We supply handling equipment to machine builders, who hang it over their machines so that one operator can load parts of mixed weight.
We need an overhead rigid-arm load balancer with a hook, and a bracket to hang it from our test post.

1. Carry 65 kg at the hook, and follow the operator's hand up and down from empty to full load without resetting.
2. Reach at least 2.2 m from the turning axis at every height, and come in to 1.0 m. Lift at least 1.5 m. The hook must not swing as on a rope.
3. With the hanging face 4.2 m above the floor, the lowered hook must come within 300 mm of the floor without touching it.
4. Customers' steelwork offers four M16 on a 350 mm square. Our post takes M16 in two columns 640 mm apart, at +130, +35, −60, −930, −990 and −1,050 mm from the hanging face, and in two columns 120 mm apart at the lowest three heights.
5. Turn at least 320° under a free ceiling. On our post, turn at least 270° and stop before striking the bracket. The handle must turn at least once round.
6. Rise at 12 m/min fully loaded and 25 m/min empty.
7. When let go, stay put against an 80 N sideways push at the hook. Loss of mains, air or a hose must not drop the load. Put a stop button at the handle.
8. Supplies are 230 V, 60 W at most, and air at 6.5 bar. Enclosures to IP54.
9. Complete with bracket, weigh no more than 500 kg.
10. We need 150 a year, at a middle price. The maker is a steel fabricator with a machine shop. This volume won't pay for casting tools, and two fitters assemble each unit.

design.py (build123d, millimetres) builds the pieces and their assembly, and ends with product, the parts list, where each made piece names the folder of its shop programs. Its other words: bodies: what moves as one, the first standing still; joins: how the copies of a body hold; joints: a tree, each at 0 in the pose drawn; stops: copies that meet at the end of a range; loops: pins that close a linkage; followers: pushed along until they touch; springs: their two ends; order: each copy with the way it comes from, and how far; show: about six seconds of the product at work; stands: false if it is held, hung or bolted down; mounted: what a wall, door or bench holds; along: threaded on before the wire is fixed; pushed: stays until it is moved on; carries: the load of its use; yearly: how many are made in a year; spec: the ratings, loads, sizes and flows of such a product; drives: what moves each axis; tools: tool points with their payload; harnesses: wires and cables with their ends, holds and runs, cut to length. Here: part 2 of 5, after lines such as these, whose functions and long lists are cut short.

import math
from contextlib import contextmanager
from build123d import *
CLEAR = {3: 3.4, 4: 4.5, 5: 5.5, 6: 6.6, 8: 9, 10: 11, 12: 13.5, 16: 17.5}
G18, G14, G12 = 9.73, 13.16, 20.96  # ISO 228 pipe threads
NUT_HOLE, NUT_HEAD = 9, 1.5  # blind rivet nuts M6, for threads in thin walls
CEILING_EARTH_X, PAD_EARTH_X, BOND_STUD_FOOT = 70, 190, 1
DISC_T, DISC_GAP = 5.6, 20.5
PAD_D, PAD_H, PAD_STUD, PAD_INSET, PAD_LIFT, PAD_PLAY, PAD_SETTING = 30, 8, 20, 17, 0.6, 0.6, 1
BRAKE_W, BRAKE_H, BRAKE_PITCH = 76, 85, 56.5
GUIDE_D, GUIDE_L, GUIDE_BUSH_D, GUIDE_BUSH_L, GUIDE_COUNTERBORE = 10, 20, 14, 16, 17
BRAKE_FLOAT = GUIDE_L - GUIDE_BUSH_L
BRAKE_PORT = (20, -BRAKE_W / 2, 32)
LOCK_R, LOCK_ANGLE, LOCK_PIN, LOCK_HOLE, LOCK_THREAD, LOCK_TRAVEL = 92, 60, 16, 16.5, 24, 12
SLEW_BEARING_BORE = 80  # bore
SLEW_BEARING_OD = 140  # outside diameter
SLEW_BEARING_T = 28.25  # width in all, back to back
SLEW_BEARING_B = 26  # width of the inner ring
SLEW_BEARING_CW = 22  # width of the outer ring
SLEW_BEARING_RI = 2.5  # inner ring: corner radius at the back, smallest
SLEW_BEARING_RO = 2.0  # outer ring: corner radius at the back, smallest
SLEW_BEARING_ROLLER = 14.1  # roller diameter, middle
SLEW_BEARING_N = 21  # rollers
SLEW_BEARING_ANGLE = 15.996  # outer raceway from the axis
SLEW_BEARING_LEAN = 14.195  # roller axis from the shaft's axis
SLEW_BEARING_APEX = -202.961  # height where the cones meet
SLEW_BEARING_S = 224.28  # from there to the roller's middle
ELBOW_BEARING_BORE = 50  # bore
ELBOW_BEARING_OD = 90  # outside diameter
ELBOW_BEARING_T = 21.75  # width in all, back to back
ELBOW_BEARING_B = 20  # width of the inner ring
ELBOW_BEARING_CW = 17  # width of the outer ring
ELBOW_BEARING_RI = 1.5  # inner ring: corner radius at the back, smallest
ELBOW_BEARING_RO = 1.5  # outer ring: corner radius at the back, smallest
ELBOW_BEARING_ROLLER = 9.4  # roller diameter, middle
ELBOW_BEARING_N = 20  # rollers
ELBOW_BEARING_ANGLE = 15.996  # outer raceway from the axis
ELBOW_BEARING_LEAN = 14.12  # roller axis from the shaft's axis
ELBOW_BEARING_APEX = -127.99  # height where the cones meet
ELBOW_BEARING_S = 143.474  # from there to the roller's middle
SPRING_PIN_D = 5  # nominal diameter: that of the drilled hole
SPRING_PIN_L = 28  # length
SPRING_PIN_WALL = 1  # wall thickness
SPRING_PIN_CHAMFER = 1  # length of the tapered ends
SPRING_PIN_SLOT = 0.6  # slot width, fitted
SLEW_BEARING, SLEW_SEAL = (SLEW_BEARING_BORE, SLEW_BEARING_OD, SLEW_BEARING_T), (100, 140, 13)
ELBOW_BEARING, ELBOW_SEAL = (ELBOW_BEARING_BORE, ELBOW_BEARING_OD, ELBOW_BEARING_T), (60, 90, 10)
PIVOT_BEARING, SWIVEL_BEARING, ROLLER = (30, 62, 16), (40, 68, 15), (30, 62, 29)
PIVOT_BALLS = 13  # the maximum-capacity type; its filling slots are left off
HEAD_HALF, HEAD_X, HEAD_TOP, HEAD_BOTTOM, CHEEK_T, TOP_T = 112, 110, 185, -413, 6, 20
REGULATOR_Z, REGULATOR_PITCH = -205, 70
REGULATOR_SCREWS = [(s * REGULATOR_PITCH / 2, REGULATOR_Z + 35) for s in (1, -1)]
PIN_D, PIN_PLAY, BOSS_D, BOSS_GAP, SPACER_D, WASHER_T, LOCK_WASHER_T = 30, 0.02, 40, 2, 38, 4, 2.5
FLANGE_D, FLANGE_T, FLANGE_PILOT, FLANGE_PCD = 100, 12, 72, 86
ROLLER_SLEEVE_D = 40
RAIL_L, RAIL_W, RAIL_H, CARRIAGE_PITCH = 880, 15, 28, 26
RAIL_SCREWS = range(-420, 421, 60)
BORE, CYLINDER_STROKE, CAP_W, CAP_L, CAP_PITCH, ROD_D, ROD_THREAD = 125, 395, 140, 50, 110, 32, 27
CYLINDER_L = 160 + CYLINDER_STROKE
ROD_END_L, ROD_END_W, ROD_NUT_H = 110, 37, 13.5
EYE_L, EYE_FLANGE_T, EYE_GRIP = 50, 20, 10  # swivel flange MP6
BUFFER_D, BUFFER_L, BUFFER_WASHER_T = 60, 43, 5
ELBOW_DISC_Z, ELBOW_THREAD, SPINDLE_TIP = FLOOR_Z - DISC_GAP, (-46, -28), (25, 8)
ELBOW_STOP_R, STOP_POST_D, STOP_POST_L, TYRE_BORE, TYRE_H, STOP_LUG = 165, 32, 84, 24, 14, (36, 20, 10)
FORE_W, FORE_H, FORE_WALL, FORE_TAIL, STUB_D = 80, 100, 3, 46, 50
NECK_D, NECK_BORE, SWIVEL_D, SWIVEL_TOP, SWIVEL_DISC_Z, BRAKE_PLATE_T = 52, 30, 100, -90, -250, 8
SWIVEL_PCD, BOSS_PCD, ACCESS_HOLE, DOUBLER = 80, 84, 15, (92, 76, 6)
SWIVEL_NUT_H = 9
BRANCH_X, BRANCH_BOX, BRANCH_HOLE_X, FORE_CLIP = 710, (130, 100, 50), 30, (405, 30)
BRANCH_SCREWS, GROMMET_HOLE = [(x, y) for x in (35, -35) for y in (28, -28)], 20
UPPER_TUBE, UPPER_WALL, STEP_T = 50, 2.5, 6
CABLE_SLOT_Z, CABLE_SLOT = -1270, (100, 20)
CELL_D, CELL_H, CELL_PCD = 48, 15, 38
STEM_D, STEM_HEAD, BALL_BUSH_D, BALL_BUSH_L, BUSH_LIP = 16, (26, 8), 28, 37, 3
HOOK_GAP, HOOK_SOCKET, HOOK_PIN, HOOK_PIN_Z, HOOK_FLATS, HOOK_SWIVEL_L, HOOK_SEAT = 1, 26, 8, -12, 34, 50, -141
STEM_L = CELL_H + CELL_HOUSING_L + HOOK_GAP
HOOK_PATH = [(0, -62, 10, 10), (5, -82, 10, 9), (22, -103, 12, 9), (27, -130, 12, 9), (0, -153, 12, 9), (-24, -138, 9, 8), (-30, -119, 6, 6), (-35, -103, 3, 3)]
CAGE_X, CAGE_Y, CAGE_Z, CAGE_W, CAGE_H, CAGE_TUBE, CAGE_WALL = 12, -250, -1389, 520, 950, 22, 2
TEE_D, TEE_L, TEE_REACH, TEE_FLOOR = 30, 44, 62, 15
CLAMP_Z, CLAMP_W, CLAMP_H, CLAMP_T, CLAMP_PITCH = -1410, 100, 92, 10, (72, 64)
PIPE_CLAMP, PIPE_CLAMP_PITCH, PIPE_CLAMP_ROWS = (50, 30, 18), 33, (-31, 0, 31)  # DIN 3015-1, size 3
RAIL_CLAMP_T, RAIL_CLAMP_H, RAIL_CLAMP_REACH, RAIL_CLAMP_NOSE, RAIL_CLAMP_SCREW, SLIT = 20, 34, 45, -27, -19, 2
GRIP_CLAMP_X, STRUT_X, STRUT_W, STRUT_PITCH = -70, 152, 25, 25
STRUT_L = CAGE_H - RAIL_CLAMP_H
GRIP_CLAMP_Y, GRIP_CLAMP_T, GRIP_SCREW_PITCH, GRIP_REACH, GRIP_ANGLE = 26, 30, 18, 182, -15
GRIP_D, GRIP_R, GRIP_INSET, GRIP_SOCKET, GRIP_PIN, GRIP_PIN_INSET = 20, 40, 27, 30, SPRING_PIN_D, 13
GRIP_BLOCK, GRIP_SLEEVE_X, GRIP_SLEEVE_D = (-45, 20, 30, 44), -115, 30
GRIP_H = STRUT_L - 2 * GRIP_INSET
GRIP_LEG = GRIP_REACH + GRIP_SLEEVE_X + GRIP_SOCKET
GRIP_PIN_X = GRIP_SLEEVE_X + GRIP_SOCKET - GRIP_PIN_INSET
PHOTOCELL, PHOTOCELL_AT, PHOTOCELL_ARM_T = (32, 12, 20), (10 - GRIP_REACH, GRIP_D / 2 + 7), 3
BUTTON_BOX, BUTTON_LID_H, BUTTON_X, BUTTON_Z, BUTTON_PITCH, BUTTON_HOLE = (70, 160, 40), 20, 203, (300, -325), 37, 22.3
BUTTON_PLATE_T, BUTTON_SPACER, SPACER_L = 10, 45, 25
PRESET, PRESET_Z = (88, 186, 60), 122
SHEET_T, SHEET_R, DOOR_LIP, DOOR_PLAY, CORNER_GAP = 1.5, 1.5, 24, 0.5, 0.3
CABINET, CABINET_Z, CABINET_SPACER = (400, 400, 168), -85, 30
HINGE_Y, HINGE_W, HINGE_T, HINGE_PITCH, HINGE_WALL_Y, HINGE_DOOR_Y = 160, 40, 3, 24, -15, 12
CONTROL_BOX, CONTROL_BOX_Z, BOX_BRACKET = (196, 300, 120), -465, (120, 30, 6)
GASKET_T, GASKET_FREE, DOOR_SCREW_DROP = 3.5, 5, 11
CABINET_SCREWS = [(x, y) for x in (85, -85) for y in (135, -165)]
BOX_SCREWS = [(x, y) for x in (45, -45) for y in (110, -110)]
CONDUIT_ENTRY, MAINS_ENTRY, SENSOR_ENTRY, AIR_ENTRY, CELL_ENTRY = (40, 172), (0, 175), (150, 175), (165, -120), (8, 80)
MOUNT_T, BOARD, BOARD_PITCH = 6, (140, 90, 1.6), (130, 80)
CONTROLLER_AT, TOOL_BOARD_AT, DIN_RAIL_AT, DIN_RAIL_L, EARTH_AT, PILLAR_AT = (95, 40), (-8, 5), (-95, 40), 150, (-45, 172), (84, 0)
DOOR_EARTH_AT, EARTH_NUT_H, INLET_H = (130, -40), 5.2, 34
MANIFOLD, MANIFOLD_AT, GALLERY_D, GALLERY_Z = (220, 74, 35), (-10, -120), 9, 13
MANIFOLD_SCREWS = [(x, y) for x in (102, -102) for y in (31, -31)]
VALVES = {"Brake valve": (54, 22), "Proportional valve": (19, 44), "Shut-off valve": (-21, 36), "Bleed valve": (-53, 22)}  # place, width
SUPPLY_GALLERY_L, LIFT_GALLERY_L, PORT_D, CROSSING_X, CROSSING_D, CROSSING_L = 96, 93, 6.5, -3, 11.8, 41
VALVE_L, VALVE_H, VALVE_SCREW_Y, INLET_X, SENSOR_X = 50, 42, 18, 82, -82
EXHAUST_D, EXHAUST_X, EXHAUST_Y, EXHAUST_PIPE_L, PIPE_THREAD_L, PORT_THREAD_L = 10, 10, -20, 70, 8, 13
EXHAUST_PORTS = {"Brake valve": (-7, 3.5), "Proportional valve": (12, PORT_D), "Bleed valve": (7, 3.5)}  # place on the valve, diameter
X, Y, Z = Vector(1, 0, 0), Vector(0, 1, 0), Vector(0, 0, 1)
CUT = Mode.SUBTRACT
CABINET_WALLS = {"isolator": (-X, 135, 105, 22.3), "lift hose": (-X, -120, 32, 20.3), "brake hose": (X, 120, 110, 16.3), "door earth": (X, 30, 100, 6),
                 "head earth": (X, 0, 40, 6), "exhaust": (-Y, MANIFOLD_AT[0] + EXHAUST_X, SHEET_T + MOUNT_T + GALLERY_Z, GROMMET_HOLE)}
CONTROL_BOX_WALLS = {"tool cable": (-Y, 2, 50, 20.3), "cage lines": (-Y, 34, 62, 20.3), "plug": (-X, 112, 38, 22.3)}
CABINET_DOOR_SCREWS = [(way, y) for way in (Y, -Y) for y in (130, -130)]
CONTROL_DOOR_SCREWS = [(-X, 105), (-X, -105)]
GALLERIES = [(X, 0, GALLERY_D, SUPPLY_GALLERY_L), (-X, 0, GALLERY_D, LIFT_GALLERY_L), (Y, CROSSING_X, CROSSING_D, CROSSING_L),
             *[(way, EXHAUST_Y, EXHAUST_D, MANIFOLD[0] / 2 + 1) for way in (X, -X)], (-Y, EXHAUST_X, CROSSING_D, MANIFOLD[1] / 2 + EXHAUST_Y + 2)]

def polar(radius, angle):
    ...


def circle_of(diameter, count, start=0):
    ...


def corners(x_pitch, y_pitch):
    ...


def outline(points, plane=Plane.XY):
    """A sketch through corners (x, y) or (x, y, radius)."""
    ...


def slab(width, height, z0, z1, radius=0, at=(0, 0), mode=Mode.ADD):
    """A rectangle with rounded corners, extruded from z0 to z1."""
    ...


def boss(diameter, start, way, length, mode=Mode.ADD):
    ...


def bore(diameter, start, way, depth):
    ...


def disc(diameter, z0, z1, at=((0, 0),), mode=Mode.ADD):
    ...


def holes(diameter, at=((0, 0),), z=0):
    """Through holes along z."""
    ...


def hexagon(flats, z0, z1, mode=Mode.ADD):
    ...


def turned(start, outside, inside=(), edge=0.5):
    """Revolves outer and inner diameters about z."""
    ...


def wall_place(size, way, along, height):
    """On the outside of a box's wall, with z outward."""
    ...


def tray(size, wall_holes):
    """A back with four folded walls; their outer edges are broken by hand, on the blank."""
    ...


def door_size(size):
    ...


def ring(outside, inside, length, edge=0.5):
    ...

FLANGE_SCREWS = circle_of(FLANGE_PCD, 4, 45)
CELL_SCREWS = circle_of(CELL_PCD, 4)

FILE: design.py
def make_hook_stem():
    """z = 0 is the face with which its head lies on the load cell; the hook is pinned to its other end"""
    head_d, head_h = STEM_HEAD
    with BuildPart() as p:
        turned(-head_h, [(head_d, 0), (STEM_D - 0.01, STEM_L + HOOK_SOCKET - 1)])
        bore(HOOK_PIN + 0.1, (-STEM_D / 2, 0, STEM_L - HOOK_PIN_Z), X, STEM_D)
    return p.part


# Handle cage

PIPE_CLAMP_SCREWS = [(CAGE_Y + s * PIPE_CLAMP_PITCH / 2, z) for z in PIPE_CLAMP_ROWS for s in (1, -1)]


def make_cage_arm():
    tip = CAGE_Y - PIPE_CLAMP[0] / 2 - 3
    with BuildPart() as p:
        slab(CLAMP_W / 2 - tip, CLAMP_H, 0, CLAMP_T, 6, at=((CLAMP_W / 2 + tip) / 2, 0))
        holes(8, corners(*CLAMP_PITCH))
        holes(6, PIPE_CLAMP_SCREWS)
    return p.part


def make_clamp_plate():
    with BuildPart() as p:
        slab(CLAMP_W, CLAMP_H, 0, CLAMP_T, 6)
        holes(CLEAR[8], corners(*CLAMP_PITCH))
    return p.part


def cage_tube(length):
    with BuildPart() as p:
        disc(CAGE_TUBE, -length / 2, length / 2)
        holes(CAGE_TUBE - 2 * CAGE_WALL)
    return p.part


def make_cage_rail():
    return cage_tube(CAGE_W - 2 * TEE_FLOOR)


def make_cage_post():
    """Solid: it alone carries the cage"""
    with BuildPart() as p:
        disc(CAGE_TUBE, TEE_FLOOR - CAGE_H / 2, CAGE_H / 2 - TEE_FLOOR)
    return p.part


def make_cage_upright():
    return cage_tube(CAGE_H + TEE_L)


def rail_clamp(tail, thickness, screws):
    nose = RAIL_CLAMP_NOSE
    with BuildPart() as p:
        slab(tail - nose, RAIL_CLAMP_H, 0, thickness, at=((nose + tail) / 2, 0))
        holes(CAGE_TUBE)
        slab(-nose, SLIT, 0, thickness, at=(nose / 2, 0), mode=CUT)
        bore(CLEAR[5], (RAIL_CLAMP_SCREW, 0, thickness / 2), Y, RAIL_CLAMP_H / 2)
        bore(5, (RAIL_CLAMP_SCREW, 0, thickness / 2), -Y, RAIL_CLAMP_H / 2)
        for reach, along in screws:
            bore(CLEAR[6], (reach, RAIL_CLAMP_H / 2, thickness / 2 + along), -Y, RAIL_CLAMP_H)
    return p.part


def make_rail_clamp():
    return rail_clamp(RAIL_CLAMP_REACH + 11, RAIL_CLAMP_T, [(RAIL_CLAMP_REACH, 0)])


GRIP_SCREWS = [(s * GRIP_SCREW_PITCH / 2, 0) for s in (1, -1)]
PHOTOCELL_SCREWS = [(8, 0), (-8, 0)]


def make_grip_clamp():
    """Two screws keep the sensor from swinging."""
    return rail_clamp(GRIP_CLAMP_Y + 14, GRIP_CLAMP_T, [(GRIP_CLAMP_Y + y, x) for x, y in circle_of(GRIP_SCREW_PITCH, 2, GRIP_ANGLE)])


def make_button_strut():
    """The row of holes lets the button boxes stand at any height."""
    with BuildPart() as p:
        slab(STRUT_W, STRUT_W, -STRUT_L / 2, STRUT_L / 2)
        with Locations(Plane.XZ), GridLocations(0, STRUT_PITCH, 1, 35):
            Hole(CLEAR[6] / 2)
        for s in (1, -1):
            bore(6, (0, 0, s * STRUT_L / 2), -s * Z, 17)
    return p.part


def make_grip_bar():
    with BuildPart() as p:
        with BuildLine():
            FilletPolyline((GRIP_LEG, GRIP_H / 2), (0, GRIP_H / 2), (0, -GRIP_H / 2), (GRIP_LEG, -GRIP_H / 2), radius=GRIP_R)
        with BuildSketch(Plane((GRIP_LEG, GRIP_H / 2, 0), z_dir=-X)):
            Circle(GRIP_D / 2)
        sweep()
        holes(GRIP_PIN, [(GRIP_LEG - GRIP_PIN_INSET, s * GRIP_H / 2) for s in (1, -1)])
    return p.part


def make_photocell_arm():
    """Holds the photocell so that its beam runs down the back of the grip, 7 off the bar"""
    x, y = PHOTOCELL_AT
    with BuildPart() as p:
        extrude(outline([(17, -10, 4), (17, 10, 4), (x + 16, y + 9), (x - 16, y + 9, 4), (x - 16, y - 9, 4), (-17, -10)]), PHOTOCELL_ARM_T)
        holes(CLEAR[6], GRIP_SCREWS)
        holes(CLEAR[3], [(x + along, y) for along, _ in PHOTOCELL_SCREWS])
    return p.part


BUTTON_MOUNTS = [(STRUT_X - BUTTON_X, s * 2 * STRUT_PITCH) for s in (1, -1)]
BUTTON_BOX_SCREWS = corners(BUTTON_BOX[0] - 16, BUTTON_BOX[1] - 16)


def make_button_plate():
    left, right = STRUT_X - BUTTON_X - 12, BUTTON_BOX[0] / 2
    with BuildPart() as p:
        slab(right - left, BUTTON_BOX[1], 0, BUTTON_PLATE_T, 6, at=((left + right) / 2, 0))
        slab(44, 110, 0, BUTTON_PLATE_T, 10, mode=CUT)
        holes(6, BUTTON_MOUNTS)
        holes(CLEAR[4], BUTTON_BOX_SCREWS[::3])
    return p.part


# Boxes

def clinch_holes(size, screws):
    return [(way, along, size[2] - DOOR_SCREW_DROP, 5.4) for way, along in screws]


def lip_holes(screws):
    return [(way, along, SHEET_T + GASKET_T + DOOR_SCREW_DROP, CLEAR[4]) for way, along in screws]


def hinge_holes(height):
    return [(X, s * HINGE_Y + x, height, 4) for s in (1, -1) for x in (HINGE_PITCH / 2, -HINGE_PITCH / 2)]


def board_screws(at):
    return [(at[0] + x, at[1] + y) for x, y in corners(*BOARD_PITCH)]


DIN_RAIL_SCREWS = [(DIN_RAIL_AT[0] + s * (DIN_RAIL_L / 2 - 8), DIN_RAIL_AT[1]) for s in (1, -1)]
LIP_EDGE = CABINET[2] + GASKET_T + SHEET_T - DOOR_LIP


def make_cabinet():
    with BuildPart() as p:
        tray(CABINET, [*CABINET_WALLS.values(), *clinch_holes(CABINET, CABINET_DOOR_SCREWS), *hinge_holes(LIP_EDGE + HINGE_WALL_Y)])
        holes(CLEAR[6], CABINET_SCREWS)
        holes(25.3, [CONDUIT_ENTRY])
        holes(20.3, [AIR_ENTRY])
        holes(16.3, [MAINS_ENTRY, SENSOR_ENTRY])
        holes(6, [EARTH_AT])
    return p.part


def make_cabinet_door():
    with BuildPart() as p:
        tray(door_size(CABINET), lip_holes(CABINET_DOOR_SCREWS) + hinge_holes(DOOR_LIP - HINGE_DOOR_Y))
        holes(6, [DOOR_EARTH_AT])
    return p.part


def make_control_box():
    with BuildPart() as p:
        tray(CONTROL_BOX, [*CONTROL_BOX_WALLS.values(), *clinch_holes(CONTROL_BOX, CONTROL_DOOR_SCREWS)])
        holes(CLEAR[6], [*BOX_SCREWS, PILLAR_AT])
        holes(4.2, board_screws(TOOL_BOARD_AT))
        holes(10, [CELL_ENTRY])
    return p.part


def make_control_door():
    with BuildPart() as p:
        tray(door_size(CONTROL_BOX), lip_holes(CONTROL_DOOR_SCREWS))
        holes(CLEAR[6], [PILLAR_AT])
    return p.part


def gasket(size):
    with BuildPart() as p:
        slab(size[0], size[1], 0, GASKET_FREE, 2)
        slab(size[0] - 16, size[1] - 16, 0, GASKET_FREE, 2, mode=CUT)
    return p.part


def make_cabinet_gasket():
    return gasket(CABINET)


def make_control_gasket():
    return gasket(CONTROL_BOX)


def make_mounting_plate():
    with BuildPart() as p:
        extrude(outline([(-178, -178, 6), (125, -178, 6), (125, -25, 6), (178, -25, 6), (178, 148, 6), (-178, 148, 6)]), MOUNT_T)
        holes(CLEAR[6], CABINET_SCREWS)
        holes(3, board_screws(CONTROLLER_AT))
        holes(4, DIN_RAIL_SCREWS + [(MANIFOLD_AT[0] + x, MANIFOLD_AT[1] + y) for x, y in MANIFOLD_SCREWS])
    return p.part


def make_manifold():
    """The supply gallery, from +x, feeds the brake and proportional valves, and a plugged crossing leads on to the shut-off valve.
    The lift gallery, from -x, joins shut-off valve, bleed valve and sensor to the cylinder.
    The exhaust gallery, plugged at both ends, gathers what the valves let off, and a pipe takes it out of the cabinet."""
    length, width, height = MANIFOLD
    with BuildPart() as p:
        slab(length, width, 0, height)
        for way, along, diameter, depth in GALLERIES:
            mouth = wall_place(MANIFOLD, way, along, GALLERY_Z).position
            bore(diameter, mouth, -way, depth)
            bore(G14, mouth, -way, PORT_THREAD_L)
        disc(PORT_D, GALLERY_Z, height, [(x, 0) for x in (INLET_X, SENSOR_X, CROSSING_X + PORT_D, CROSSING_X - PORT_D, *(x for x, _ in VALVES.values()))], CUT)
        for name, (x, diameter) in EXHAUST_PORTS.items():
            disc(diameter, GALLERY_Z, height, [(VALVES[name][0] + x, EXHAUST_Y)], CUT)
        disc(G14, height - PORT_THREAD_L, height, [(INLET_X, 0), (SENSOR_X, 0)], CUT)
        disc(4, height - 12, height, [(x, s * VALVE_SCREW_Y) for x, _ in VALVES.values() for s in (1, -1)], CUT)
        holes(CLEAR[4], MANIFOLD_SCREWS)
    return p.part


def board():
    with BuildPart() as p:
        slab(*BOARD[:2], 0, BOARD[2])
        holes(3.2, corners(*BOARD_PITCH))
    return p.part


def make_controller_board():
    return board()


def make_tool_board():
    return board()


# Standard parts

SOCKET = {3: 2.5, 4: 3, 5: 4, 6: 5, 8: 6, 10: 8, 12: 10}
FLATS = {6: 10, 8: 13, 10: 16, 16: 24}


def shank(d, length):
    revolve(outline([(0, 0), (d / 2, 0), (d / 2, 0.4 - length), (d / 2 - 0.4, -length), (0, -length)], Plane.XZ), Axis.Z)


def make_cap_screw(d, length):
    with BuildPart() as p:
        disc({3: 5.5, 4: 7, 5: 8.5, 6: 10, 8: 13, 12: 18}[d], 0, d)
        chamfer(p.edges().sort_by(Axis.Z)[-1], d / 10)
        shank(d, length)
        hexagon(SOCKET[d], 0.45 * d, d, CUT)
    return p.part


def make_button_screw(d, length):
    head, height = {3: 5.7, 4: 7.6, 5: 9.5, 6: 10.5, 8: 14}[d], 0.55 * d
    with BuildPart() as p:
        revolve(outline([(0, 0), (head / 2, 0), (head / 2, 0.15 * height), (0.4 * head, 0.7 * height, d / 2), (0.22 * head, height), (0, height)], Plane.XZ), Axis.Z)
        shank(d, length)
        hexagon({3: 2, 4: 2.5, 5: 3, 6: 4, 8: 5}[d], 0.4 * height, height, CUT)
    return p.part


def make_countersunk_screw(d, length):
    with BuildPart() as p:
        revolve(outline([(0, 0), (1.12 * d, 0), (d / 2, -0.62 * d), (d / 2, -length), (0, -length)], Plane.XZ), Axis.Z)
        hexagon({6: 4, 8: 5}[d], -0.4 * d, 0, CUT)
    return p.part


def make_hex_bolt(d, length):
    with BuildPart() as p:
        hexagon(FLATS[d], 0, {8: 5.3, 10: 6.4, 16: 10}[d])
        shank(d, length)
    return p.part


def make_magnet_bolt():
    return make_hex_bolt(10, 20)


def make_set_screw():
    with BuildPart() as p:
        shank(6, 6)
        hexagon(3, -3, 0, CUT)
    return p.part


def make_guide_screw():
    """ISO 7379; z = 0 is the end of the shoulder."""
    with BuildPart() as p:
        turned(-13, [(8, -2.8), (6.3, 0), (GUIDE_D - 0.02, GUIDE_L), (16, GUIDE_L + 7)], edge=0.3)
        hexagon(5, GUIDE_L + 3, GUIDE_L + 7, CUT)
    return p.part


def make_spring_pin_pin():
    with BuildPart() as pin:
        with Locations((0, 0, -SPRING_PIN_L / 2)):
            Cylinder(SPRING_PIN_D / 2, SPRING_PIN_L)
            chamfer(pin.edges().filter_by(GeomType.CIRCLE), SPRING_PIN_CHAMFER, 0.5 * SPRING_PIN_WALL)
            Cylinder(SPRING_PIN_D / 2 - SPRING_PIN_WALL, SPRING_PIN_L, mode=Mode.SUBTRACT)
        with Locations((0, -SPRING_PIN_D / 2, -SPRING_PIN_L / 2)):
            Box(SPRING_PIN_SLOT, SPRING_PIN_D, SPRING_PIN_L, mode=Mode.SUBTRACT)
    return pin.part


SPLIT_PIN_Z = -36.5


def make_clevis_pin():
    """ISO 2341 B."""
    with BuildPart() as p:
        turned(-40, [(HOOK_PIN, 0), (14, 3)], edge=0.8)
        bore(2, (0, -HOOK_PIN / 2, SPLIT_PIN_Z), Y, HOOK_PIN)
    return p.part


def make_split_pin():
    """z = 0 is the middle of the pin that it secures; its half-round wire is drawn square"""
    r = HOOK_PIN / 2
    with BuildPart() as p:
        leg = [(0.7, r + 1), (0.7, -r), (7.5, -r - 4), (7.1, -r - 4.7)]
        extrude(outline(leg + [(0, -r - 0.6)] + [(-x, z) for x, z in leg[::-1]], Plane.XZ), 0.65, both=True)
        boss(3.5, (0, -0.65, r + 1.7), Y, 1.3)
        bore(1.8, (0, -0.65, r + 1.7), Y, 1.3)
    return p.part


def nut(thread, flats, height):
    with BuildPart() as p:
        hexagon(flats, 0, height)
        holes(thread)
    return p.part


def tube(outside, inside, length):
    with BuildPart() as p:
        disc(outside, 0, length)
        holes(inside)
    return p.part


def make_washer():
    return tube(16, 8.4, 1.6)


def make_ceiling_washer():
    return tube(30, 17, 4)


def make_pin_lock_washer():
    return tube(16.6, 10.7, LOCK_WASHER_T)


def make_lip_washer():
    return tube(12, 4.3, DOOR_PLAY + 0.1)


def make_pad_nut():
    return nut(10, 16, 5)


def make_hinge_nut():
    return nut(4, 7, 3.2)


def make_hinge_stud():
    with BuildPart() as p:
        disc(4, 0, 10)
    return p.part


def make_earth_nut():
    return nut(6, 10, EARTH_NUT_H)


def make_earth_stud():
    with BuildPart() as p:
        disc(6, 0, 16)
    return p.part


def make_bond_stud():
    with BuildPart() as p:
        turned(0, [(7.5, BOND_STUD_FOOT), (6, 16)], edge=0.2)
    return p.part


def make_clinch_nut():
    with BuildPart() as p:
        disc(5.4, -0.9, 0)
        disc(7.9, 0, 2)
        holes(4)
    return p.part


def make_cradle_nut():
    with BuildPart() as p:
        disc(8.7, -0.9, 0)
        disc(11, 0, 4)
        holes(6)
    return p.part


def rivet_nut(length):
    """Without the collar that setting folds behind the wall"""
    with BuildPart() as p:
        turned(-length, [(NUT_HOLE, 0), (13, NUT_HEAD)], [(6, 6.5 - length), (7.2, NUT_HEAD)], 0.2)
    return p.part


def make_rivet_nut():
    return rivet_nut(14)


def make_long_rivet_nut():
    return rivet_nut(16.5)


def make_clinch_standoff():
    return tube(4.2, 3, 10)


def make_board_standoff():
    with BuildPart() as p:
        hexagon(5.5, 0, 10)
        shank(3, 5)
        bore(3, (0, 0, 10), -Z, 7)
    return p.part


PILLAR_L = CONTROL_BOX[2] + GASKET_T - SHEET_T


def make_door_pillar():
    with BuildPart() as p:
        hexagon(10, 0, PILLAR_L)
        bore(6, (0, 0, 0), Z, 14)
        bore(6, (0, 0, PILLAR_L), -Z, 14)
    return p.part


def make_short_spacer():
    return tube(12, 6.4, SPACER_L)


def make_long_spacer():
    return tube(12, 6.4, BUTTON_SPACER)


def make_cabinet_spacer():
    return tube(12, 6.4, CABINET_SPACER)


def make_guide_bush():
    return ring(GUIDE_BUSH_D + 0.04, GUIDE_D + 0.06, GUIDE_BUSH_L, 0.3)


def make_return_spring():
    return tube(14, GUIDE_D + 0.6, BRAKE_FLOAT)


def make_lock_body():
    """z = 0 is the underside of its hexagon"""
    with BuildPart() as p:
        disc(LOCK_THREAD, 1 - TOP_T, 0)
        hexagon(27, 0, 12)
        holes(LOCK_PIN + 0.06)
    return p.part


def make_lock_pin():
    with BuildPart() as p:
        turned(1 - TOP_T - LOCK_TRAVEL, [(LOCK_PIN, 12), (22, 28), (33, 40)], edge=1.5)
    return p.part


def make_spindle_cap():
    with BuildPart() as p:
        turned(-28, [(SPINDLE_TIP[0] + 3, 2)], edge=1)
        bore(SPINDLE_TIP[0] - 0.4, (0, 0, 0), -Z, 28)
    return p.part


def make_stop_tyre():
    return tube(STOP_POST_D, TYRE_BORE - 0.6, TYRE_H)


def make_lift_buffer():
    return tube(BUFFER_D, ROD_D - 0.6, BUFFER_L)


def make_buffer_washer():
    return tube(BUFFER_D, ROD_D + 0.2, BUFFER_WASHER_T)


# Bearings and seals

def make_slew_bearing_outer_ring():
    slope = math.tan(math.radians(SLEW_BEARING_ANGLE))
    with BuildPart() as ring:
        Cylinder(SLEW_BEARING_OD / 2, SLEW_BEARING_CW, align=(Align.CENTER, Align.CENTER, Align.MIN))
        fillet(ring.edges().filter_by(GeomType.CIRCLE).sort_by(Axis.Z)[0], SLEW_BEARING_RO)
        Cone(0.04 - SLEW_BEARING_APEX * slope, 0.04 + (SLEW_BEARING_CW - SLEW_BEARING_APEX) * slope, SLEW_BEARING_CW, align=(Align.CENTER, Align.CENTER, Align.MIN), mode=Mode.SUBTRACT)
    return ring.part


def make_slew_bearing_inner_ring():
    half = math.radians(SLEW_BEARING_ANGLE - SLEW_BEARING_LEAN)  # the roller's own taper
    slope = math.tan(math.radians(SLEW_BEARING_LEAN) - half)
    long = 0.68 * SLEW_BEARING_B
    low, high = SLEW_BEARING_T - 0.87 * SLEW_BEARING_B, SLEW_BEARING_T - 0.19 * SLEW_BEARING_B  # the raceway lies between two ribs
    r_low, r_high = (low - SLEW_BEARING_APEX) * slope + 0.05, (high - SLEW_BEARING_APEX) * slope + 0.05
    cage = (SLEW_BEARING_BORE + SLEW_BEARING_OD) / 4 + 0.2 * SLEW_BEARING_ROLLER
    flare = 0.41 * SLEW_BEARING_B * math.tan(math.radians(SLEW_BEARING_LEAN))
    with BuildPart() as ring:
        with Locations((0, 0, (low + high) / 2)):
            Cone(cage - flare, cage + flare, 0.82 * SLEW_BEARING_B)
            Cone(cage - flare - 0.12 * SLEW_BEARING_ROLLER, cage + flare - 0.12 * SLEW_BEARING_ROLLER, 0.82 * SLEW_BEARING_B, mode=Mode.SUBTRACT)
        with Locations(*[Rot(0, 0, 360 * k / SLEW_BEARING_N) * Pos(0, 0, SLEW_BEARING_APEX) * Rot(0, SLEW_BEARING_LEAN, 0) * Pos(0, 0, SLEW_BEARING_S) for k in range(SLEW_BEARING_N)]):
            Cone((SLEW_BEARING_S - long / 2) * math.tan(half), (SLEW_BEARING_S + long / 2) * math.tan(half), long)
        with BuildSketch(Plane.XZ):
            Polygon((SLEW_BEARING_BORE / 2, SLEW_BEARING_T - SLEW_BEARING_B), (r_low + 0.12 * SLEW_BEARING_ROLLER, SLEW_BEARING_T - SLEW_BEARING_B), (r_low + 0.12 * SLEW_BEARING_ROLLER, low), (r_low, low), (r_high, high),
                    (r_high + 0.35 * SLEW_BEARING_ROLLER, high), (r_high + 0.35 * SLEW_BEARING_ROLLER, SLEW_BEARING_T), (SLEW_BEARING_BORE / 2, SLEW_BEARING_T), align=None)
        revolve(axis=Axis.Z)
        fillet(ring.edges().filter_by(GeomType.CIRCLE).group_by(Axis.Z)[-1].sort_by(SortBy.RADIUS)[0], SLEW_BEARING_RI)
    return ring.part


def make_elbow_bearing_outer_ring():
    slope = math.tan(math.radians(ELBOW_BEARING_ANGLE))
    with BuildPart() as ring:
        Cylinder(ELBOW_BEARING_OD / 2, ELBOW_BEARING_CW, align=(Align.CENTER, Align.CENTER, Align.MIN))
        fillet(ring.edges().filter_by(GeomType.CIRCLE).sort_by(Axis.Z)[0], ELBOW_BEARING_RO)
        Cone(0.04 - ELBOW_BEARING_APEX * slope, 0.04 + (ELBOW_BEARING_CW - ELBOW_BEARING_APEX) * slope, ELBOW_BEARING_CW, align=(Align.CENTER, Align.CENTER, Align.MIN), mode=Mode.SUBTRACT)
    return ring.part


def make_elbow_bearing_inner_ring():
    half = math.radians(ELBOW_BEARING_ANGLE - ELBOW_BEARING_LEAN)  # the roller's own taper
    slope = math.tan(math.radians(ELBOW_BEARING_LEAN) - half)
    long = 0.68 * ELBOW_BEARING_B
    low, high = ELBOW_BEARING_T - 0.87 * ELBOW_BEARING_B, ELBOW_BEARING_T - 0.19 * ELBOW_BEARING_B  # the raceway lies between two ribs
    r_low, r_high = (low - ELBOW_BEARING_APEX) * slope + 0.05, (high - ELBOW_BEARING_APEX) * slope + 0.05
    cage = (ELBOW_BEARING_BORE + ELBOW_BEARING_OD) / 4 + 0.2 * ELBOW_BEARING_ROLLER
    flare = 0.41 * ELBOW_BEARING_B * math.tan(math.radians(ELBOW_BEARING_LEAN))
    with BuildPart() as ring:
        with Locations((0, 0, (low + high) / 2)):
            Cone(cage - flare, cage + flare, 0.82 * ELBOW_BEARING_B)
            Cone(cage - flare - 0.12 * ELBOW_BEARING_ROLLER, cage + flare - 0.12 * ELBOW_BEARING_ROLLER, 0.82 * ELBOW_BEARING_B, mode=Mode.SUBTRACT)
        with Locations(*[Rot(0, 0, 360 * k / ELBOW_BEARING_N) * Pos(0, 0, ELBOW_BEARING_APEX) * Rot(0, ELBOW_BEARING_LEAN, 0) * Pos(0, 0, ELBOW_BEARING_S) for k in range(ELBOW_BEARING_N)]):
            Cone((ELBOW_BEARING_S - long / 2) * math.tan(half), (ELBOW_BEARING_S + long / 2) * math.tan(half), long)
        with BuildSketch(Plane.XZ):
            Polygon((ELBOW_BEARING_BORE / 2, ELBOW_BEARING_T - ELBOW_BEARING_B), (r_low + 0.12 * ELBOW_BEARING_ROLLER, ELBOW_BEARING_T - ELBOW_BEARING_B), (r_low + 0.12 * ELBOW_BEARING_ROLLER, low), (r_low, low), (r_high, high),
                    (r_high + 0.35 * ELBOW_BEARING_ROLLER, high), (r_high + 0.35 * ELBOW_BEARING_ROLLER, ELBOW_BEARING_T), (ELBOW_BEARING_BORE / 2, ELBOW_BEARING_T), align=None)
        revolve(axis=Axis.Z)
        fillet(ring.edges().filter_by(GeomType.CIRCLE).group_by(Axis.Z)[-1].sort_by(SortBy.RADIUS)[0], ELBOW_BEARING_RI)
    return ring.part


def ball_sizes(bearing):
    """The balls' radius, that of their circle, and the height of each ring."""
    inside, outside, _ = bearing
    return 0.15 * (outside - inside), (outside + inside) / 4, 0.16 * (outside - inside)


def inner_ring(bearing):
    inside, _, width = bearing
    ball, circle, height = ball_sizes(bearing)
    with BuildPart() as p:
        turned(0, [(inside + 2 * height, width)], [(inside, width)], 0.8)
        with Locations((0, 0, width / 2)):
            Torus(circle, ball + 0.03, mode=CUT)
    return p.part


def outer_ring(bearing, balls=None):
    """With its balls and seals."""
    inside, outside, width = bearing
    ball, circle, height = ball_sizes(bearing)
    lip, land = inside + 2 * height + 0.08, outside - 2 * height
    with BuildPart() as p:
        turned(0, [(outside, width)], [(land, 1), (lip, 2.2), (land, width - 2.2), (lip, width - 1), (land, width)])
        with Locations((0, 0, width / 2)), PolarLocations(circle, balls or int(2 * circle / ball)):
            Sphere(ball)
    return p.part


def lip_seal(size):
    shaft, outside, width = size
    with BuildPart() as p:
        revolve(outline([(outside / 2, 0), (outside / 2, width), (shaft / 2 + 2, width), (shaft / 2, 4), (shaft / 2, 2), (shaft / 2 + 3, 2),
                         (shaft / 2 + 4, width - 3), (outside / 2 - 3, width - 3), (outside / 2 - 3, 0)], Plane.XZ), Axis.Z)
    return p.part


def locking_nut(thread, outside, height):
    with BuildPart() as p:
        turned(0, [(outside, height)], [(thread, height)])
        with PolarLocations(outside / 2, 4):
            Box(6, 7, 2 * height, mode=CUT)
    return p.part


def make_slew_seal():
    return lip_seal(SLEW_SEAL)


def make_slew_nut():
    return locking_nut(80, 105, 18)


def make_elbow_seal():
    return lip_seal(ELBOW_SEAL)


def make_elbow_nut():
    return locking_nut(50, 70, 14)


def make_pivot_inner_ring():
    return inner_ring(PIVOT_BEARING)


def make_pivot_outer_ring():
    return outer_ring(PIVOT_BEARING, PIVOT_BALLS)


def make_swivel_inner_ring():
    return inner_ring(SWIVEL_BEARING)


def make_swivel_outer_ring():
    return outer_ring(SWIVEL_BEARING)


def make_swivel_nut():
    """It lies down in the housing's bore, is set from above with a socket, and locks by its own friction ring"""
    return locking_nut(40, 58, SWIVEL_NUT_H)


def make_roller_inner_ring():
    return ring(ROLLER_SLEEVE_D + 1, ROLLER[0], ROLLER[2], 0.8)


def make_roller_outer_ring():
    return ring(ROLLER[1], ROLLER_SLEEVE_D + 1.08, ROLLER[2], 0.8)

def make_hook_bush():
    return ring(BALL_BUSH_D, STEM_D + 0.03, BALL_BUSH_L)


def make_guide_rail():
    with BuildPart() as p:
        half = RAIL_W / 2
        side = [(half, 0), (half, 5), (half - 2, 7), (half - 2, 9), (half, 11), (half, RAIL_W)]
        extrude(outline(side + [(-y, z) for y, z in side[::-1]], Plane.YZ), RAIL_L / 2, both=True)
        disc(5, 0, 9, [(x, 0) for x in RAIL_SCREWS], CUT)
    return p.part


def make_carriage():
    with BuildPart() as p:
        slab(39.4, 34, 4.3, RAIL_H)
        slab(61.4, 33, 4.3, RAIL_H - 4)
        half = RAIL_W / 2 + 0.05
        side = [(half, 0), (half, 5.05), (half - 2, 7.05), (half - 2, 8.95), (half, 10.95), (half, RAIL_W + 0.05)]
        extrude(outline(side + [(-y, z) for y, z in side[::-1]], Plane.YZ), 40, both=True, mode=CUT)
        disc(4, RAIL_H - 7, RAIL_H, corners(CARRIAGE_PITCH, CARRIAGE_PITCH), CUT)
    return p.part


# Air

def make_cylinder_barrel():
    """z = 0 is the rear face; the ports face -x."""
    with BuildPart() as p:
        for z in (0, CYLINDER_L - CAP_L):
            slab(CAP_W, CAP_W, z, z + CAP_L, 15)
        disc(BORE + 7, CAP_L, CYLINDER_L - CAP_L)
        disc(12, CAP_L, CYLINDER_L - CAP_L, corners(CAP_PITCH, CAP_PITCH))
        disc(60, CYLINDER_L, CYLINDER_L + 40)
        with Locations((0, 0, CYLINDER_L)), PolarLocations(49, 4):
            Box(26, 56, 24, mode=CUT)
        disc(BORE, CAP_L, CYLINDER_L - CAP_L, mode=CUT)
        disc(ROD_D + 0.1, CYLINDER_L - CAP_L, CYLINDER_L + 40, mode=CUT)
        for z, way in ((0, 1), (CYLINDER_L, -1)):
            disc(12, z, z + way * 20, corners(CAP_PITCH, CAP_PITCH), CUT)
            bore(G12, (-CAP_W / 2, 0, z + way * 28), X, 14)
            bore(12, (-CAP_W / 2, 0, z + way * 28), X, 40)
            bore(10, (-40, 0, z + way * 28), way * Z, 23)
    return p.part


def make_piston_rod():
    """z = 0 is the shoulder under the thread."""
    rear = -(CYLINDER_L + 65 - CAP_L)
    with BuildPart() as p:
        turned(rear, [(BORE - 0.1, rear + 60), (ROD_D, 0), (ROD_THREAD, 54)], edge=1)
    return p.part


def make_rod_nut():
    return nut(ROD_THREAD, 41, ROD_NUT_H)


def make_rod_end():
    """Its ball is drawn as one with it"""
    with BuildPart() as p:
        hexagon(41, 0, 15)
        disc(38, 15, 72)
        slab(25, 36, 72, 85)
        boss(70, (-12.5, 0, ROD_END_L), X, 25)
        boss(40, (-ROD_END_W / 2, 0, ROD_END_L), X, ROD_END_W)
        bore(PIN_D, (-ROD_END_W / 2, 0, ROD_END_L), X, ROD_END_W)
        bore(ROD_THREAD, (0, 0, 0), Z, 51)
    return p.part


def make_barrel_eye():
    """z = 0 lies on the barrel's rear face. Its ball is drawn as one with it"""
    with BuildPart() as p:
        slab(CAP_W, CAP_W, 0, EYE_FLANGE_T, 15)
        slab(25, 80, EYE_FLANGE_T, EYE_L)
        boss(80, (-12.5, 0, EYE_L), X, 25)
        boss(40, (-ROD_END_W / 2, 0, EYE_L), X, ROD_END_W)
        bore(PIN_D, (-ROD_END_W / 2, 0, EYE_L), X, ROD_END_W)
        holes(CLEAR[12], corners(CAP_PITCH, CAP_PITCH))
        disc(20, EYE_GRIP, EYE_FLANGE_T, corners(CAP_PITCH, CAP_PITCH), CUT)
    return p.part


BURST_INLET = (30, 0, 80)


def make_burst_valve():
    with BuildPart() as p:
        disc(G12, -11, 0)
        hexagon(24, 0, 55)
        disc(22, 55, 92)
        boss(18, (0, 0, BURST_INLET[2]), X, BURST_INLET[0])
        bore(7, (0, 0, -11), Z, 95)
        bore(6.5, BURST_INLET, -X, BURST_INLET[0])
    return p.part


def make_vent_filter():
    with BuildPart() as p:
        disc(G12, -11, 0)
        hexagon(24, 0, 7)
        revolve(outline([(0, 7), (10, 7), (7, 30), (0, 30)], Plane.XZ), Axis.Z)
    return p.part


FITTING_H = 22


def fitting(thread, flats, passage, height=FITTING_H):
    with BuildPart() as p:
        disc(thread, -7, 0)
        hexagon(flats, 0, height - 10)
        disc(flats - 1, height - 10, height)
        holes(passage)
    return p.part


def make_brake_fitting():
    return fitting(G18, 13, 4)


def make_manifold_fitting():
    return fitting(G14, 17, 7)


def make_check_valve():
    return fitting(G14, 17, 7, INLET_H)


def make_manifold_plug():
    with BuildPart() as p:
        disc(G14, -7, 0)
        disc(17, 0, 3)
        hexagon(6, -3, 3, CUT)
    return p.part


def make_exhaust_pipe():
    return tube(G14, 9, EXHAUST_PIPE_L)


def make_silencer():
    with BuildPart() as p:
        hexagon(19, 0, 14)
        revolve(outline([(0, 14), (9, 14), (7, 40), (0, 40)], Plane.XZ), Axis.Z)
        bore(G14, (0, 0, 0), Z, 12)
        bore(9, (0, 0, 0), Z, 37)
    return p.part


BRAKE_ROD_OUT = DISC_GAP - BRAKE_FLOAT - PAD_LIFT - PAD_H


def make_brake_cylinder():
    """z = 0 is the face at which the rod comes out."""
    with BuildPart() as p:
        slab(BRAKE_W, BRAKE_W, 0, BRAKE_H, 7)
        for y in (-12, 12):
            slab(8, 5, 0, BRAKE_H, at=(BRAKE_W / 2, y), mode=CUT)
        disc(44, BRAKE_H, BRAKE_H + 18)
        hexagon(17, BRAKE_H + 18, BRAKE_H + 28)
        disc(16.1, 0, 22, mode=CUT)
        disc(63, 22, 51, mode=CUT)
        disc(8, 0, 19, corners(BRAKE_PITCH, BRAKE_PITCH), CUT)
        bore(G18, BRAKE_PORT, Y, 8)
        bore(4, BRAKE_PORT, Y, 20)
    return p.part


def make_brake_piston():
    with BuildPart() as p:
        disc(16, -BRAKE_ROD_OUT, 39)
        disc(62.9, 39, 51)
        bore(10, (0, 0, -BRAKE_ROD_OUT), Z, PAD_STUD + 4)
    return p.part


def make_brake_pad():
    with BuildPart() as p:
        disc(PAD_D - 0.1, 0, PAD_H)
        shank(10, PAD_STUD)
        hexagon(5, -PAD_STUD, 4 - PAD_STUD, CUT)
    return p.part


REGULATOR_IN, REGULATOR_OUT = (48, -28, 42), (-50, 0, 42)


def make_filter_regulator():
    """With its wall bracket, gauge and push-in ports; z = 0 is the back of the bracket, y points up"""
    with BuildPart() as p:
        slab(REGULATOR_PITCH + 18, 70, 0, 3, 5, at=(0, 10))
        slab(54, 50, 3, 69, 5)
        boss(40, (0, 25, 42), Y, 60)
        boss(44, (0, -25, 42), -Y, 95)
        boss(12, (0, -120, 42), -Y, 14)
        disc(40, 69, 88)
        boss(19, REGULATOR_OUT, X, 108)
        boss(17, REGULATOR_IN, Y, 28)
        bore(7, REGULATOR_OUT, X, 102)
        bore(6.5, REGULATOR_IN, Y, 28)
        holes(CLEAR[6], [(x, z - REGULATOR_Z) for x, z in REGULATOR_SCREWS])
    return p.part


VALVE_SOCKET = (0, VALVE_L / 2 + 10, VALVE_H / 2)
BRAKE_OUTLETS = [(0, y, VALVE_H + 26) for y in (9, 0, -9)]


def valve(name, coils, coil_height, second_port=None):
    """A sub-base valve with its coils on top and an M8 socket; the O-rings of its ports are not drawn"""
    place, width = VALVES[name]
    slab(width, VALVE_L, 0, VALVE_H, 2)
    for k in range(coils):
        slab(width / coils - 2, 27, VALVE_H, VALVE_H + coil_height, 2, at=((k - (coils - 1) / 2) * width / coils, 0))
    boss(8, VALVE_SOCKET, -Y, 10)
    holes(CLEAR[4], [(0, VALVE_SCREW_Y), (0, -VALVE_SCREW_Y)])
    bore(PORT_D, (0, 0, 0), Z, 24)
    if second_port:
        x = second_port - place
        bore(PORT_D, (x, 0, 0), Z, 24)
        bore(6, (min(x, 0), 0, 20), X, abs(x))
    if name in EXHAUST_PORTS:
        x, diameter = EXHAUST_PORTS[name]
        bore(diameter, (x, EXHAUST_Y, 0), Z, 24)


def make_proportional_valve():
    with BuildPart() as p:
        valve("Proportional valve", 1, 45, CROSSING_X + PORT_D)
    return p.part


def make_shut_off_valve():
    with BuildPart() as p:
        valve("Shut-off valve", 2, 30, CROSSING_X - PORT_D)
    return p.part


def make_bleed_valve():
    with BuildPart() as p:
        valve("Bleed valve", 1, 26)
    return p.part


def make_brake_valve():
    with BuildPart() as p:
        valve("Brake valve", 1, 26)
        for outlet in BRAKE_OUTLETS:
            bore(4, outlet, -Z, 48)
        bore(5, (0, -12, 20), Y, 24)
    return p.part


PRESSURE_SOCKET = (0, 0, 45)


def make_pressure_sensor():
    with BuildPart() as p:
        disc(G14, -8, 0)
        hexagon(19, 0, 8)
        disc(19, 8, 35)
        disc(8, 35, PRESSURE_SOCKET[2])
    return p.part


# Hook

HOOK_COLLAR = (-40, -32)


def make_hook_swivel():
    """z = 0 is the mouth of its socket; the hook's collar turns on a ball thrust bearing, which is not drawn"""
    with BuildPart() as p:
        revolve(outline([(0, 0), (18, 0, 2), (18, -HOOK_SWIVEL_L, 5), (0, -HOOK_SWIVEL_L)], Plane.XZ), Axis.Z)
        for s in (1, -1):
            slab(20, 4, -HOOK_SOCKET, 0, at=(0, s * (HOOK_FLATS / 2 + 2)), mode=CUT)
        bore(STEM_D + 0.1, (0, 0, 0), -Z, HOOK_SOCKET)
        bore(HOOK_PIN + 0.1, (0, -HOOK_FLATS / 2, HOOK_PIN_Z), Y, HOOK_FLATS)
        disc(26.1, HOOK_COLLAR[0], HOOK_COLLAR[1] + 0.1, mode=CUT)
        disc(14.1, -HOOK_SWIVEL_L, HOOK_COLLAR[0], mode=CUT)
    return p.part


def make_hook():
    (low, high), neck = HOOK_COLLAR, -HOOK_SWIVEL_L - 0.5
    with BuildPart() as p:
        spine = Edge.make_spline([Vector(x, 0, z) for x, z, _, _ in HOOK_PATH])
        for x, z, deep, wide in HOOK_PATH:
            with BuildSketch(Plane((x, 0, z), x_dir=Y, z_dir=spine.tangent_at(Vector(x, 0, z)))):
                Ellipse(wide - 0.5, deep)
        loft()
        revolve(outline([(0, high), (13, high), (13, low), (7, low), (7, neck), (13, neck, 2), (11, -66), (0, -66)], Plane.XZ), Axis.Z)
        extrude(outline([(2, -80), (2, -81.5), (-33, -107.5), (-33, -106)], Plane.XZ), 1.5, both=True)  # spring latch, drawn as one with the hook
    return p.part


CELL_SOCKET = (*polar(CELL_PCD / 2, 45), CELL_H + 12)


def make_load_cell():
    """Its rim is screwed down, and its raised middle carries the stem."""
    with BuildPart() as p:
        disc(CELL_D, 0, CELL_H - 1)
        disc(STEM_HEAD[0], CELL_H - 1, CELL_H)
        boss(8, CELL_SOCKET, -Z, 13)
        disc(BALL_BUSH_D - 3, 0, 0.5, mode=CUT)
        holes(STEM_D + 1)
        holes(CLEAR[3], CELL_SCREWS)
    return p.part


# Cage fittings and controls

def make_tee_fitting():
    """Through along z, with a socket along x; its two pinch screws are drawn as one with it"""
    with BuildPart() as p:
        turned(-TEE_L / 2, [(TEE_D + 2, TEE_L / 2)], edge=2)
        boss(TEE_D - 1, (0, 0, 0), X, TEE_REACH)
        boss(TEE_D + 2, (TEE_REACH - 22, 0, 0), X, 16)
        for x in (0, TEE_REACH - 14):
            boss(12, (x, -19, 0), Y, 38)
            for s in (1, -1):
                bore(5, (x, s * 19, 0), -s * Y, 3)
        holes(CAGE_TUBE)
        bore(CAGE_TUBE, (TEE_FLOOR, 0, 0), X, TEE_REACH)
    return p.part


def make_tube_plug():
    with BuildPart() as p:
        turned(-12, [(CAGE_TUBE - 2 * CAGE_WALL + 0.5, 0), (CAGE_TUBE, 4)])
    return p.part


def make_pipe_clamp_half():
    length, width, height = PIPE_CLAMP
    with BuildPart() as p:
        slab(length, width, 0, height - 0.3, 6)
        bore(CAGE_TUBE, (0, -width / 2, height), Y, width)
        holes(CLEAR[6], [(s * PIPE_CLAMP_PITCH / 2, 0) for s in (1, -1)])
    return p.part


GRIP_SOCKET_AT = (-25, 0, GRIP_BLOCK[3] + 8)


def make_grip_sensor():
    """z = 0 lies on the grip clamp; the bar comes into its sleeve from -x. It feels force along z only."""
    nose, tail, width, height = GRIP_BLOCK
    mouth = (GRIP_SLEEVE_X, 0, GRIP_INSET)
    with BuildPart() as p:
        slab(tail - nose, width, 0, height, at=((nose + tail) / 2, 0))
        boss(GRIP_D, mouth, X, nose - GRIP_SLEEVE_X)
        boss(GRIP_SLEEVE_D, mouth, X, GRIP_SOCKET + 6)
        boss(8, GRIP_SOCKET_AT, -Z, 8)
        bore(GRIP_D + 0.1, mouth, X, GRIP_SOCKET)
        bore(6, (GRIP_PIN_X, 0, GRIP_INSET), Z, GRIP_SLEEVE_D)
        bore(GRIP_PIN, (GRIP_PIN_X, -GRIP_SLEEVE_D / 2, GRIP_INSET), Y, GRIP_SLEEVE_D)
        disc(6, 0, 19, GRIP_SCREWS, CUT)
    return p.part


PHOTOCELL_SOCKET = (PHOTOCELL[0] / 2 + 8, 0, PHOTOCELL[2] / 2)


def make_photocell():
    """It looks along z"""
    length, width, height = PHOTOCELL
    with BuildPart() as p:
        slab(length, width, 0, height, 2)
        disc(8, height, height + 1, [(-GRIP_REACH - PHOTOCELL_AT[0], 0)])
        boss(8, PHOTOCELL_SOCKET, -X, 8)
        disc(3, 0, 7, PHOTOCELL_SCREWS, CUT)
    return p.part


PRESET_SOCKET, PRESET_MOUNT_Z = (10, PRESET[1] / 2 + 10, 25), 20


def make_preset_unit():
    """Load dial above, preset knob below."""
    width, height, depth = PRESET
    with BuildPart() as p:
        slab(width, height, 0, depth, 10)
        fillet(p.edges().group_by(Axis.Z)[-1], 4)
        disc(46, depth, depth + 8, [(0, 52)])
        disc(39, depth + 5, depth + 8, [(0, 52)], CUT)
        with Locations((0, 52, depth + 5)):
            with PolarLocations(16, 9, -30, 270):
                Box(4, 1, 1, mode=CUT)
            with PolarLocations(5, 1, 130):
                Box(18, 1.6, 2)
        disc(72, depth, depth + 6, [(0, -28)])
        disc(6, depth - 2, depth, corners(width - 20, height - 20), CUT)
        boss(8, PRESET_SOCKET, -Y, 10)
        bore(6, (width / 2, 0, PRESET_MOUNT_Z), -X, 14)
    return p.part


def make_preset_knob():
    with BuildPart() as p:
        turned(0, [(44, 8), (34, 34)], edge=2)
        disc(4, 12, 34, circle_of(36, 12), CUT)
    return p.part


def enclosure(size, depth, screws):
    """A moulded half with screw posts in its corners; its floor lies on z = 0."""
    slab(size[0], size[1], 0, depth, 9)
    slab(size[0] - 6, size[1] - 6, 3, depth, 6, mode=CUT)
    for at in screws:
        slab(12, 12, 3, depth, 4, at=at)


BUTTON_ENTRY = (Y, 0, 20)


def make_button_box():
    with BuildPart() as p:
        enclosure(BUTTON_BOX, BUTTON_BOX[2], BUTTON_BOX_SCREWS)
        holes(4, BUTTON_BOX_SCREWS)
        bore(16, wall_place(BUTTON_BOX, *BUTTON_ENTRY).position, -Y, 3)
    return p.part


def make_button_lid():
    with BuildPart() as p:
        enclosure(BUTTON_BOX, BUTTON_LID_H, BUTTON_BOX_SCREWS)
        fillet(p.edges().group_by(Axis.Z)[0], 3)
        holes(CLEAR[4], BUTTON_BOX_SCREWS)
        disc(7.6, 0, 14, BUTTON_BOX_SCREWS, CUT)
        holes(BUTTON_HOLE, [(0, k * BUTTON_PITCH) for k in (-1, 0, 1)])
    return p.part


BUTTON_DEPTH = 28


def make_push_button():
    with BuildPart() as p:
        turned(-BUTTON_DEPTH, [(20, -14), (22, 0), (29, 8), (23, 11)])
    return p.part


def make_stop_button():
    with BuildPart() as p:
        turned(-BUTTON_DEPTH, [(20, -14), (22, 0), (29, 10), (20, 17), (32, 30)])
    return p.part


def make_button_nut():
    return nut(22, 26, 2.5)


ISOLATOR_DEPTH = 40


def make_isolator():
    with BuildPart() as p:
        turned(-ISOLATOR_DEPTH, [(21, -14), (22, 0), (48, 6), (36, 14)])
        slab(10, 44, 14, 30, 3)
    return p.part


def make_vent_plug():
    with BuildPart() as p:
        turned(-9, [(22, 0), (36, 6)], edge=1)
    return p.part


BRANCH_LID_SCREWS = corners(BRANCH_BOX[0] - 16, BRANCH_BOX[1] - 16)
BRANCH_IN, BRANCH_OUT = (-X, 0, 28), (-Y, 32, 26)


def make_branch_box():
    with BuildPart() as p:
        enclosure(BRANCH_BOX, BRANCH_BOX[2], BRANCH_LID_SCREWS)
        disc(4, BRANCH_BOX[2] - 12, BRANCH_BOX[2], BRANCH_LID_SCREWS, CUT)
        holes(CLEAR[6], BRANCH_SCREWS)
        holes(18, [(BRANCH_HOLE_X, 0)])
        bore(25, wall_place(BRANCH_BOX, *BRANCH_IN).position, X, 3)
        bore(25, wall_place(BRANCH_BOX, *BRANCH_OUT).position, Y, 3)
    return p.part


def make_branch_lid():
    with BuildPart() as p:
        slab(*BRANCH_BOX[:2], 0, 4, 9)
        fillet(p.edges().group_by(Axis.Z)[-1], 2)
        holes(CLEAR[4], BRANCH_LID_SCREWS)
    return p.part


ANGLE_SOCKET = (-34, 0, 10)


def make_angle_sensor():
    """Its ears stand on two of the bearing flange's screws; its nose faces the magnet in the pin's bolt"""
    with BuildPart() as p:
        with BuildSketch():
            SlotCenterToCenter(FLANGE_PCD, 18, rotation=45)
        extrude(amount=2)
        disc(48, 0, 18)
        disc(22, -10, 0)
        boss(8, ANGLE_SOCKET, X, 12)
        holes(CLEAR[6], FLANGE_SCREWS[::2])
    return p.part


# Cabinet gear

HINGE_AXIS = (1, 6)


def hinge_studs(y):
    return [(s * HINGE_PITCH / 2, y) for s in (1, -1)]


def make_wall_leaf():
    """z = 0 is the cabinet's wall, and y = 0 the edge of the door's lip."""
    with BuildPart() as p:
        slab(HINGE_W, 20, 0, HINGE_T, 2, at=(0, -14))
        for x in (-HINGE_W / 2, HINGE_W / 4):
            slab(HINGE_W / 4, 6, 0, HINGE_AXIS[1], at=(x + HINGE_W / 8, -4))
            boss(7.6, (x, *HINGE_AXIS), X, HINGE_W / 4)
        boss(4, (-HINGE_W / 2, *HINGE_AXIS), X, HINGE_W)
        holes(CLEAR[4], hinge_studs(HINGE_WALL_Y))
    return p.part


def make_door_leaf():
    lip, knuckle = DOOR_PLAY + SHEET_T, HINGE_W / 2 - 0.4
    with BuildPart() as p:
        slab(HINGE_W, 14, lip, lip + HINGE_T, 2, at=(0, 13))
        slab(knuckle, 6, lip, lip + HINGE_T, at=(0, 4))
        boss(7.6, (-knuckle / 2, *HINGE_AXIS), X, knuckle)
        bore(4.1, (-knuckle / 2, *HINGE_AXIS), X, knuckle)
        holes(CLEAR[4], hinge_studs(HINGE_DOOR_Y))
    return p.part


def corner_seal(size):
    """A bead in a box's inside corner, from the back to the gasket; it covers the seam and the bends' relief."""
    with BuildPart() as p:
        extrude(outline([(0, 0), (8, 0), (0, 8)]), size[2] - SHEET_T - GASKET_FREE + GASKET_T)
        fillet(p.edges().group_by(Axis.Z)[0].sort_by(SortBy.LENGTH)[:2], SHEET_R)
    return p.part


def make_cabinet_seal():
    return corner_seal(CABINET)


def make_control_seal():
    return corner_seal(CONTROL_BOX)


def make_din_rail():
    """EN 60715 top hat, 35 x 7.5."""
    with BuildPart() as p:
        side = [(13.5, 0), (13.5, 6.5), (17.5, 6.5), (17.5, 7.5), (12.5, 7.5), (12.5, 1)]
        extrude(outline(side + [(-y, z) for y, z in side[::-1]], Plane.YZ), DIN_RAIL_L / 2, both=True)
        holes(CLEAR[4], [(x - DIN_RAIL_AT[0], 0) for x, _ in DIN_RAIL_SCREWS])
    return p.part


MODULES = {"Breaker": (-42, 36, 84, 70), "Power supply": (2, 40, 90, 100), "Safety relay": (42, 22.5, 98, 110)}  # place on the rail, width, height, depth


def rail_module(name):
    _, width, height, depth = MODULES[name]
    with BuildPart() as p:
        slab(width, height, 3, depth - 20)
        slab(width, 45, depth - 20, depth)
        extrude(outline([(-17.5, 3), (-17, 6.5), (-17.6, 6.5), (-17.6, 7.5), (17.6, 7.5), (17.6, 6.5), (17, 6.5), (17.5, 3)], Plane.YZ), width, both=True, mode=CUT)
    return p.part


def make_breaker():
    return rail_module("Breaker")


def make_power_supply():
    return rail_module("Power supply")


def make_safety_relay():
    return rail_module("Safety relay")


# What holds the lines

SENSOR_D, BRAKE_HOSE_D, ARM_CABLE_D, CABLE_D, HOSE_D, LOOM_D, CONDUIT_D = 4.5, 6, 6, 6.5, 10, 14, 21
GLAND_H = 24


def gland(thread, flats, passage):
    with BuildPart() as p:
        disc(flats, 4, GLAND_H)
        fillet(p.edges().sort_by(Axis.Z)[-1], 3)
        hexagon(flats + 1, 0, 4)
        disc(thread, -8, 0)
        holes(passage)
    return p.part


def make_cable_gland():
    return gland(16, 19, CABLE_D)


def make_small_gland():
    return gland(16, 19, SENSOR_D + 0.9)


def make_hose_gland():
    return gland(20, 23, HOSE_D)


def make_loom_gland():
    return gland(20, 23, LOOM_D)


def make_conduit_gland():
    return gland(25, 29, CONDUIT_D)


def make_cable_gland_nut():
    return nut(16, 19, 2.8)


def make_hose_gland_nut():
    return nut(20, 24, 3)


def make_conduit_gland_nut():
    return nut(25, 30, 3.5)


def grommet(hole, wall, passage):
    with BuildPart() as p:
        turned(-wall - 3, [(hole + 1.6, -wall), (hole, 0), (hole + 4, 2)], [(passage, 2)])
    return p.part


def blanking_plug(hole):
    with BuildPart() as p:
        turned(-FORE_WALL - 3, [(hole + 1.2, -FORE_WALL), (hole, 0), (hole + 4, 1.5)])
    return p.part


def make_access_plug():
    return blanking_plug(ACCESS_HOLE)


def make_cable_way_plug():
    return blanking_plug(NECK_BORE)


def make_exhaust_grommet():
    return grommet(GROMMET_HOLE, SHEET_T, 13)


def make_forearm_grommet():
    return grommet(GROMMET_HOLE, FORE_WALL, 13)


def make_tube_grommet():
    return grommet(GROMMET_HOLE, UPPER_WALL, 13)


def make_slot_grommet():
    length, width = CABLE_SLOT
    with BuildPart() as p:
        for more, z, height, mode in ((1.6, -UPPER_WALL - 3, 3, Mode.ADD), (0, -UPPER_WALL, UPPER_WALL, Mode.ADD), (4, 0, 2, Mode.ADD), (-7, -10, 20, CUT)):
            with BuildSketch(Plane.XY.offset(z)):
                SlotOverall(length + more, width + more)
            extrude(amount=height, mode=mode)
    return p.part


def make_box_grommet():
    return grommet(10, SHEET_T, SENSOR_D)
